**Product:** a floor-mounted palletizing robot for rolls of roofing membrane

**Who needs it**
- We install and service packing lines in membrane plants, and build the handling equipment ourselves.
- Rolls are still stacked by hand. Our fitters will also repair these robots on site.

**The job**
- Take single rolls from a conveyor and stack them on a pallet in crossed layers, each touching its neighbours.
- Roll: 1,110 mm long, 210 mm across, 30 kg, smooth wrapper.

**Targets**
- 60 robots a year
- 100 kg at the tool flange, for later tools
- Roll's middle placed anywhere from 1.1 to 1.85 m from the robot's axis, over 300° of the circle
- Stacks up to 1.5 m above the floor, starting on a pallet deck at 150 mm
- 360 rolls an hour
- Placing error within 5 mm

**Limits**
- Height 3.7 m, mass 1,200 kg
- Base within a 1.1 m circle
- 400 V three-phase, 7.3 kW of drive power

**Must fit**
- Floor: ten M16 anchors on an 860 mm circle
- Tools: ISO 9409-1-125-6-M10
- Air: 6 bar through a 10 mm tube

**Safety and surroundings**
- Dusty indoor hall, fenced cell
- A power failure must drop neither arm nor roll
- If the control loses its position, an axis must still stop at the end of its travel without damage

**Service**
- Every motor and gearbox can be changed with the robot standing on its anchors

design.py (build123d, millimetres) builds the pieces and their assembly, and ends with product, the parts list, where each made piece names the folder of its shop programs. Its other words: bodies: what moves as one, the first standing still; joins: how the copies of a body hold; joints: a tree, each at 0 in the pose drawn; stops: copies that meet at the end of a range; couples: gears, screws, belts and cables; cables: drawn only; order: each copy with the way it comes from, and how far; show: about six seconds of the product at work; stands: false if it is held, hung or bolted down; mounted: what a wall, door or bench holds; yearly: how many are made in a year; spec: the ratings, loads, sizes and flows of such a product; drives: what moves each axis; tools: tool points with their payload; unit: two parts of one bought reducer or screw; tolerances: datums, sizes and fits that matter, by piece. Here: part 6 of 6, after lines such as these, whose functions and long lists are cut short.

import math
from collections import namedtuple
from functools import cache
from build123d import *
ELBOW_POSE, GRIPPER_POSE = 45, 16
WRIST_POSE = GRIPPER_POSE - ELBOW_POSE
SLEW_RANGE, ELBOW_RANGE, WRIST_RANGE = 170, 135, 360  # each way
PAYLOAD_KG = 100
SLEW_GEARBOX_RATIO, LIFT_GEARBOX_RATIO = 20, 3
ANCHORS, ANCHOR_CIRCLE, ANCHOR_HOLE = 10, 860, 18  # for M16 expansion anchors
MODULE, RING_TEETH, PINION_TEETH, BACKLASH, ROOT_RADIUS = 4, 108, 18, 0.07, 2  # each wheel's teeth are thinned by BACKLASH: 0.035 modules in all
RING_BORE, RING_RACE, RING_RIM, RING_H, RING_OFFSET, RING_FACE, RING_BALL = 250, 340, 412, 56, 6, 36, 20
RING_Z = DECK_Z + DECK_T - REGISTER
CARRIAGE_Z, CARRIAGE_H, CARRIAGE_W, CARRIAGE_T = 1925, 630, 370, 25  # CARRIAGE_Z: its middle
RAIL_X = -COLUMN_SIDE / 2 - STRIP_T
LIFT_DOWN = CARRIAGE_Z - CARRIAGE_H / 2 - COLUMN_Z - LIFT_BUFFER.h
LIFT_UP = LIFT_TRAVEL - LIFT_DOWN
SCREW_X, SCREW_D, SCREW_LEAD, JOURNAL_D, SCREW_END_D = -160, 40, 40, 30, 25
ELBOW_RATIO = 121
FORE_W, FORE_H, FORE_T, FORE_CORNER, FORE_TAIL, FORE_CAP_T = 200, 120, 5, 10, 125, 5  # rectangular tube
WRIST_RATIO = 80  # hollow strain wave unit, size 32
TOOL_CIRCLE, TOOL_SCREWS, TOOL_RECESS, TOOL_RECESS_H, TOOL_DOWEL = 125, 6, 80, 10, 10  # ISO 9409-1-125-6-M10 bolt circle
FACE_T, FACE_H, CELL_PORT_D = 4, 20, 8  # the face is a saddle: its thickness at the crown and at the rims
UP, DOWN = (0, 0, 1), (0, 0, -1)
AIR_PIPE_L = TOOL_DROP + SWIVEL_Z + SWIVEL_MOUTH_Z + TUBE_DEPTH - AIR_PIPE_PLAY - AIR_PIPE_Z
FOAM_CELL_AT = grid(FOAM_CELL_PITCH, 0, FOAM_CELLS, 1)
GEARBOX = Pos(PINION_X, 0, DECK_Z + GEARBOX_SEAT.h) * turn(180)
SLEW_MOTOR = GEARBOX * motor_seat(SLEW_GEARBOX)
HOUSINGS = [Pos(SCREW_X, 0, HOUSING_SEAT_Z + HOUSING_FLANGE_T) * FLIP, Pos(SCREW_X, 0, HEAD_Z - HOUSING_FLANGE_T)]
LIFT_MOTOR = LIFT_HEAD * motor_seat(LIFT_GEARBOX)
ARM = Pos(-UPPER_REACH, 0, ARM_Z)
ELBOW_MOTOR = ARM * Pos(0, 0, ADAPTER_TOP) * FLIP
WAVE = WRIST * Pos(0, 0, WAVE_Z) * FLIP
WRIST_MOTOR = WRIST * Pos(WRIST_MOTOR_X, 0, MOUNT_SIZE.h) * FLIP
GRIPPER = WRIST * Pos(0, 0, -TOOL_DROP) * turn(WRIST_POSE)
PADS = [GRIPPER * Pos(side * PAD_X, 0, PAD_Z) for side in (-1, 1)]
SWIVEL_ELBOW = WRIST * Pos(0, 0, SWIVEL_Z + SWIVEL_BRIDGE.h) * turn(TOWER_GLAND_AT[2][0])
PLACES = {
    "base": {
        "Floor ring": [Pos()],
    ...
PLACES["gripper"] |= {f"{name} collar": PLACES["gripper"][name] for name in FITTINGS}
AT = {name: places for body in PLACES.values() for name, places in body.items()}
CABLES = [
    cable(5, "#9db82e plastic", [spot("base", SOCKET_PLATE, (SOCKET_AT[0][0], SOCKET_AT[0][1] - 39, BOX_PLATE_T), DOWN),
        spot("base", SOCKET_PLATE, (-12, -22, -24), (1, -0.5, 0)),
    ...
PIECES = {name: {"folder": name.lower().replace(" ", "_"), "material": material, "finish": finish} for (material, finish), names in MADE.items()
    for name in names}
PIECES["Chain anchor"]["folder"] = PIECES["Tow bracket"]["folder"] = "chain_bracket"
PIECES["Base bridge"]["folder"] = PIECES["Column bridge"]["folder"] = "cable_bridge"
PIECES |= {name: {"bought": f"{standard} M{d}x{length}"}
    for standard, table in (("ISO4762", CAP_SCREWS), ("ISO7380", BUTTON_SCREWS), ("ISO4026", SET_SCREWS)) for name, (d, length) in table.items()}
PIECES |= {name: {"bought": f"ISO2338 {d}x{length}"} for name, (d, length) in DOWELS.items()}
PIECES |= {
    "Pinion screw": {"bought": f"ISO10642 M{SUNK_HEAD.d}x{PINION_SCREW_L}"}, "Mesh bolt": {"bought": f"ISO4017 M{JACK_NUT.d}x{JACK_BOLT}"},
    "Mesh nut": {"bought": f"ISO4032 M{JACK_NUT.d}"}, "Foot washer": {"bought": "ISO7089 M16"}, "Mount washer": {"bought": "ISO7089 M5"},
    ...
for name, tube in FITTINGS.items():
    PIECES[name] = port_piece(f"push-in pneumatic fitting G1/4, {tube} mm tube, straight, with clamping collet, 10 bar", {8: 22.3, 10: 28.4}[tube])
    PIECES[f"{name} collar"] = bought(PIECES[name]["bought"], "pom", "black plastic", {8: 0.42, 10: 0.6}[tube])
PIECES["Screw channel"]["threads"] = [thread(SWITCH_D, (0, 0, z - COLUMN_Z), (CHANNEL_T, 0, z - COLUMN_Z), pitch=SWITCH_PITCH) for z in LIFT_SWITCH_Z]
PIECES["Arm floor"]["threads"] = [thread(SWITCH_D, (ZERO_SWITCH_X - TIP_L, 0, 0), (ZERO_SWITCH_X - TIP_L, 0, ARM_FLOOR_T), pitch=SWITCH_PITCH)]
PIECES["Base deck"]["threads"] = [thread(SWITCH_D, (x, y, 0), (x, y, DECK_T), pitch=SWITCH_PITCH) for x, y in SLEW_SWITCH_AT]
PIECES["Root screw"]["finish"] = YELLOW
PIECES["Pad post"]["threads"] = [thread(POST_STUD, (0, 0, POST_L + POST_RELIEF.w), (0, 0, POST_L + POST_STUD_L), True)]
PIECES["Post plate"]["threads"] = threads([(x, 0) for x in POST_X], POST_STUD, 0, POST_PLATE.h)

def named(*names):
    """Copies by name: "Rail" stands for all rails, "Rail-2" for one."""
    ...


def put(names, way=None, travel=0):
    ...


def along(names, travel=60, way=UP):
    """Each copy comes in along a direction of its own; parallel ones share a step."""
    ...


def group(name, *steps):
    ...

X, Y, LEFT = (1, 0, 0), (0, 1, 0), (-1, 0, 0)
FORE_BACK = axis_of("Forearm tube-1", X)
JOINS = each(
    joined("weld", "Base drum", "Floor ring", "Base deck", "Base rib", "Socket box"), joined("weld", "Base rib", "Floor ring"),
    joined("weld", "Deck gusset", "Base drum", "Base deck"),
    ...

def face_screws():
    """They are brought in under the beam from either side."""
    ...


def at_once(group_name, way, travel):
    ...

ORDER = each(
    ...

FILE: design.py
    group("elbow motor", put("Elbow motor, Elbow brake, Elbow encoder, Elbow motor shaft"), along("Elbow key", 30),
    put("Elbow input gear", DOWN, 60), along("Elbow set screw", 30)),
    at_once("elbow motor", UP, 160), along("Elbow motor screw"),
    group("wrist reducer", put("Wrist reducer, Wrist output, Wave generator"), put("Wrist shaft", UP, 30), along("Wrist shaft screw", 30),
          along("Wrist shaft key", 30), put("Wrist shaft pulley", UP, 80), along("Wrist shaft set screw", 30)),
    group("wrist motor", put("Wrist motor, Wrist brake, Wrist encoder, Wrist motor shaft"), along("Wrist motor key", 30),
    put("Wrist motor plate", DOWN, 50),
          along("Wrist motor screw", 200), put("Wrist motor pulley", DOWN, 50), along("Wrist motor set screw", 30)),
    group("valve", put("Air valve, Valve coil"), along("Valve elbow", 30), along("Valve silencer", 30)),
    group("forearm",
          put("Wrist tower"), put("Tower shelf", UP, 200), put("Tower rim", UP, 30), put("Tower floor", DOWN, 30), put("Wrist barrel", DOWN, 30),
          put("Forearm tube", FORE_BACK, 100), along("Forearm rib", FORE_W + 10, X),
          put("Forearm hub", UP, FORE_H + 10), along("Forearm cap", 30), put("Zero flag", FORE_BACK, 30), put("Valve post", UP, 30),
          along("Slow flag", 30, X),
          at_once("wrist reducer", DOWN, 300), along("Wrist reducer screw"), along("Forearm gland, Wrist gland"), at_once("valve", FORE_BACK, 60),
          along("Valve screw", 35),
          at_once("wrist motor", UP, 100), [{"put": named("Wrist belt"), "in_place": "wound"}], along("Mount washer", 20), along("Mount screw", 30),
          put("Steady bearing, Steady bearing inner", UP, 200), along("Steady screw"), along("Steady set screw", 20),
          along("Terminal strip", 200), along("Terminal screw", 200), along("Bridge standoff", 200), along("Tower gland", 20), along("Hub dowel")),
    at_once("forearm", DOWN, 60), along("Hub screw", 160),
    group("tool flange", put("Tool flange"), along("Flange fitting, Flange fitting collar", 30), put("Air pipe", UP, 30)),
    at_once("tool flange", DOWN, AIR_PIPE_L + 30), along("Flange screw"),
    group("swivel", put("Swivel bridge"), along("Air swivel, Air swivel spindle", 20), along("Swivel elbow", 20)),
    at_once("swivel", UP, 150), along("Bridge screw", 100),
    group("manifold", put("Air manifold"), along("Manifold inlet, Manifold inlet collar, Manifold outlet, Manifold outlet collar, Manifold plug",
        30)),
    *[group(f"ejector {k}", put(f"Ejector-{k}"), along(f"Ejector fitting-{k}, Ejector fitting collar-{k}", 30)) + group(f"pad face {k}",
        put(f"Pad face-{k}"), put(f"Pad foam-{k}", DOWN, 30)) for k in (1, 2)],
    group("gripper",
          put("Gripper beam"), put("Gripper plate", UP, 30), put("Post plate", DOWN, 30), along("Feed fitting, Feed fitting collar", 100),
          along("Hose clip-1", 450, LEFT), along("Hose clip-2", 450, X), along("Hose clip screw", 30),
          along("Lead socket, Lead gland, Tube gland", 30), along("Tool dowel"),
          put("Air O-ring-1", UP, 30), put("Centring ring", UP, 30), put("Air O-ring-2", UP, 30),
          at_once("manifold", UP, 60), along("Manifold screw"), at_once("ejector 1", UP, 60), at_once("ejector 2", UP, 60), along("Ejector screw"),
          put("Pad post", DOWN, 30), put("Pad body", DOWN, 30), along("Seal washer", 30), along("Post screw"),
          along("Pad fitting, Pad fitting collar", 30),
          put("Pad seal", DOWN, 30), at_once("pad face 1", DOWN, 30), at_once("pad face 2", DOWN, 30), face_screws(), along("Beam cap", 30)),
    at_once("gripper", DOWN, 60), along("Tool screw", 120),
    put("Chain anchor", Y, 50), along("Anchor screw"), put("Tow bracket", Y, 50), along("Tow screw"),
    along("Fixed chain end, Moving chain end"), along("Fixed end nut, Moving end nut", 30), along("Column gland, Lift gland"),
    along("Roof fitting, Roof gland"), along("Forearm fitting"),
    along("Column entry plate, Arm entry plate, Arm cover, Column cover, Forearm cover", 30),
    along("Column entry screw, Arm entry screw, Arm cover screw, Column cover screw, Forearm cover screw", 30),
    group("lid", put("Tower lid"), along("Ear fitting"), along("Ear nut", 20)), at_once("lid", UP, 40), along("Lid screw"), along("Conduit rest", 30),
    along("Lead plug", 30), put("Roll", DOWN, 100),
)


def hinge(name, parent, moves, place, axis=UP, **more):
    return {"name": name, "type": "hinge", "on": parent, "moves": moves, "at": list(place.position), "axis": list(axis), **more}


def flow(bar, inlet, outlet, bore):
    return {"of": "air", "bar": bar, "in": list((inlet * Pos(0, 0, 1)).position), "out": list((outlet * Pos(0, 0, 1)).position), "bore": bore}


# Rated outputs: slew 14.6 N m x 120 x 0.8; lift 10 N m x 3 x 2 pi / 0.04 m x 0.9; elbow 4.8 N m x 121 x 0.8; wrist 0.85 N m at 4500 rpm x 120 x 0.7.
# The slew's peak is what its gearbox bears. With 100 kg at full reach the peaks give 190 deg/s2, 5 m/s2, 380 deg/s2 and 500 deg/s2.
# The elbow's bearing carries 2.7 kN m of its 3.43 while lifting. The wrist's 580 N m allow full speed with the roll, or with 100 kg whose centre
# is no more than 280 mm below the flange; for a load that hangs lower the controller keeps the sideways acceleration under 10 m/s2.
# The lift's lower limit is taught over the pallet, and over the last 50 mm of a set-down the drive presses with 1 kN at most.
# A pick of 100 kg swings the elbow's moment by 2.3 kN m, and the stress at the toes of the hub's welds by 35 MPa: FAT 90 bears 52 MPa ten million times.
# Zero is found again by a 10 mm pin through turntable and deck, the lift's switches, the elbow's switch, and a 6 mm pin through barrel and tool flange.
# Slew and elbow ranges are the controller's, and the slew has limit switches too.
# Their buffers stand 0.5 and 1.5 degrees further out. From a slow-down switch or flag outward, whatever the encoder says, the PLC sets the drive's
# limits for speed and outward torque: 15 deg/s and 900 N m for the slew, 50 deg/s and 600 N m for the elbow, which the buffers take with 100 kg.
# Lug and flags only pass these switches, so the PLC keeps each passing in memory without power, too; if that is lost, the limits hold both ways
# until the axis has found its zero again.
# A switch that comes at the wrong place
# stops the robot. The lift's range runs from buffer to buffer.
# Grease: nipples at slewing ring, guide blocks, ball nut and elbow; the slew's teeth are brushed with one half of the skirt off.
product = {
    "name": "Column palletizer with vacuum gripper",
    "yearly": 60,
    "pieces": PIECES,
    "bodies": {body: named(*names) for body, names in PLACES.items()},
    "joins": JOINS,
    # Each of these pairs is screwed together and aligned before coating, and its two dowel holes are reamed through both; it stays a pair.
    "tolerances": {"together": [["Turntable", "Foot flange"], ["Head flange", "Head plate"], ["Carriage", "Root flange"]]},
    "joints": [
        hinge("slew", "base", "column", Pos(0, 0, RING_Z + RING_H / 2), range=[-SLEW_RANGE, SLEW_RANGE]),
        hinge("pinion", "base", "pinion", GEARBOX),
        hinge("slew rotor", "base", "slew rotor", SLEW_MOTOR, X),
        {"name": "lift", "type": "slide", "on": "column", "moves": "arm", "at": [RAIL_X, 0, CARRIAGE_Z], "axis": list(UP),
            "range": [-LIFT_DOWN, LIFT_UP]},
        hinge("screw", "column", "screw", HOUSINGS[1]),
        hinge("lift rotor", "column", "lift rotor", LIFT_MOTOR, X),
        hinge("elbow", "arm", "forearm", ARM, range=[-ELBOW_RANGE - ELBOW_POSE, ELBOW_RANGE - ELBOW_POSE]),
        hinge("elbow rotor", "arm", "elbow rotor", ELBOW_MOTOR),
        hinge("wrist", "forearm", "gripper", WAVE, range=[-WRIST_RANGE - WRIST_POSE, WRIST_RANGE - WRIST_POSE]),
        hinge("wrist input", "forearm", "wrist input", WAVE),
        hinge("wrist rotor", "forearm", "wrist rotor", WRIST_MOTOR),
    ],
    "stops": [{"joint": "lift", "at": -LIFT_DOWN, "between": ["Carriage-1", "Lift buffer-1"]},
        {"joint": "lift", "at": LIFT_UP, "between": ["Carriage-1", "Lift buffer-2"]}],
    "couples": [
        {"follows": "pinion", "drive": "slew", "ratio": -RING_TEETH / PINION_TEETH, "between": ["Slew pinion-1", "Slewing ring outer-1"]},
        {"follows": "slew rotor", "drive": "pinion", "ratio": SLEW_GEARBOX_RATIO, "between": ["Gearbox input-1", "Gearbox output-1"], "unit": True},
        {"follows": "screw", "drive": "lift", "ratio": -360 / SCREW_LEAD, "between": ["Ball screw-1", "Ball nut-1"], "unit": True},
        {"follows": "lift rotor", "drive": "screw", "ratio": LIFT_GEARBOX_RATIO, "between": ["Lift gearbox input-1", "Lift gearbox output-1"], "unit": True},
        {"follows": "elbow rotor", "drive": "elbow", "ratio": ELBOW_RATIO, "between": ["Elbow input gear-1", "Elbow output-1"], "unit": True},
        {"follows": "wrist input", "drive": "wrist", "ratio": -WRIST_RATIO, "between": ["Wave generator-1", "Wrist output-1"], "unit": True},
        {"follows": "wrist rotor", "drive": "wrist input", "between": ["Wrist motor pulley-1", "Wrist shaft pulley-1"], "belt": "Wrist belt-1"},
    ],
    "drives": [
        {"joint": "slew", "by": ["Slew motor-1", "Slew motor shaft-1"], "rated": 1400, "peak": 3150, "speed": 75, "brake": True},
        {"joint": "lift", "by": ["Lift motor-1", "Lift motor shaft-1"], "rated": 4240, "peak": 10000, "speed": 665, "brake": True},
        {"joint": "elbow", "by": ["Elbow motor-1", "Elbow motor shaft-1"], "rated": 460, "peak": 1300, "speed": 148, "brake": True},
        {"joint": "wrist", "by": ["Wrist motor-1", "Wrist motor shaft-1"], "rated": 70, "peak": 200, "speed": 225, "brake": True},
    ],
    "tools": [{"on": "Tool flange-1", "at": list(GRIPPER.position), "payload_kg": PAYLOAD_KG}],
    "cables": CABLES,
    "order": ORDER,
    "show": [
        {"move": {"lift": 350}, "seconds": 0.8},
        {"move": {"slew": 60, "elbow": 45, "wrist": -15}, "seconds": 1.2},
        {"move": {"lift": -250}, "seconds": 1.1},
        {"move": {"lift": 150}, "seconds": 0.8},
        {"move": {"slew": -20, "elbow": -100, "wrist": 90}, "seconds": 1.5},
        {"move": {"slew": 0, "elbow": 0, "wrist": 0, "lift": 0}, "seconds": 1.1},
    ],
    "stands": False,
    "mounted": ["Floor ring-1"],
    "spec": {"grams": 840000, "size": [None, None, 3250], "volts": 400, "watts": 7300,
        "mates": [["Tool flange-1", f"PCD {TOOL_CIRCLE}"], ["Floor ring-1", f"PCD {ANCHOR_CIRCLE}"]],
             "loads": [{"on": "Tool flange-1", "newtons": PAYLOAD_KG * 9.81, "way": list(DOWN), "at": list(GRIPPER.position)}],
             "flows": [flow(6, AT["Manifold inlet"][0], AT["Manifold outlet"][k], 5) for k in (0, 1)]
             + [flow(6, SWIVEL_ELBOW, AT["Feed fitting"][0], 6)]
             + [flow(-0.6, pad * Pos(*FOAM_CELL_AT[0], -FACE_T), fitting, 6) for pad, fitting in zip(PADS, AT["Pad fitting"])]},
}
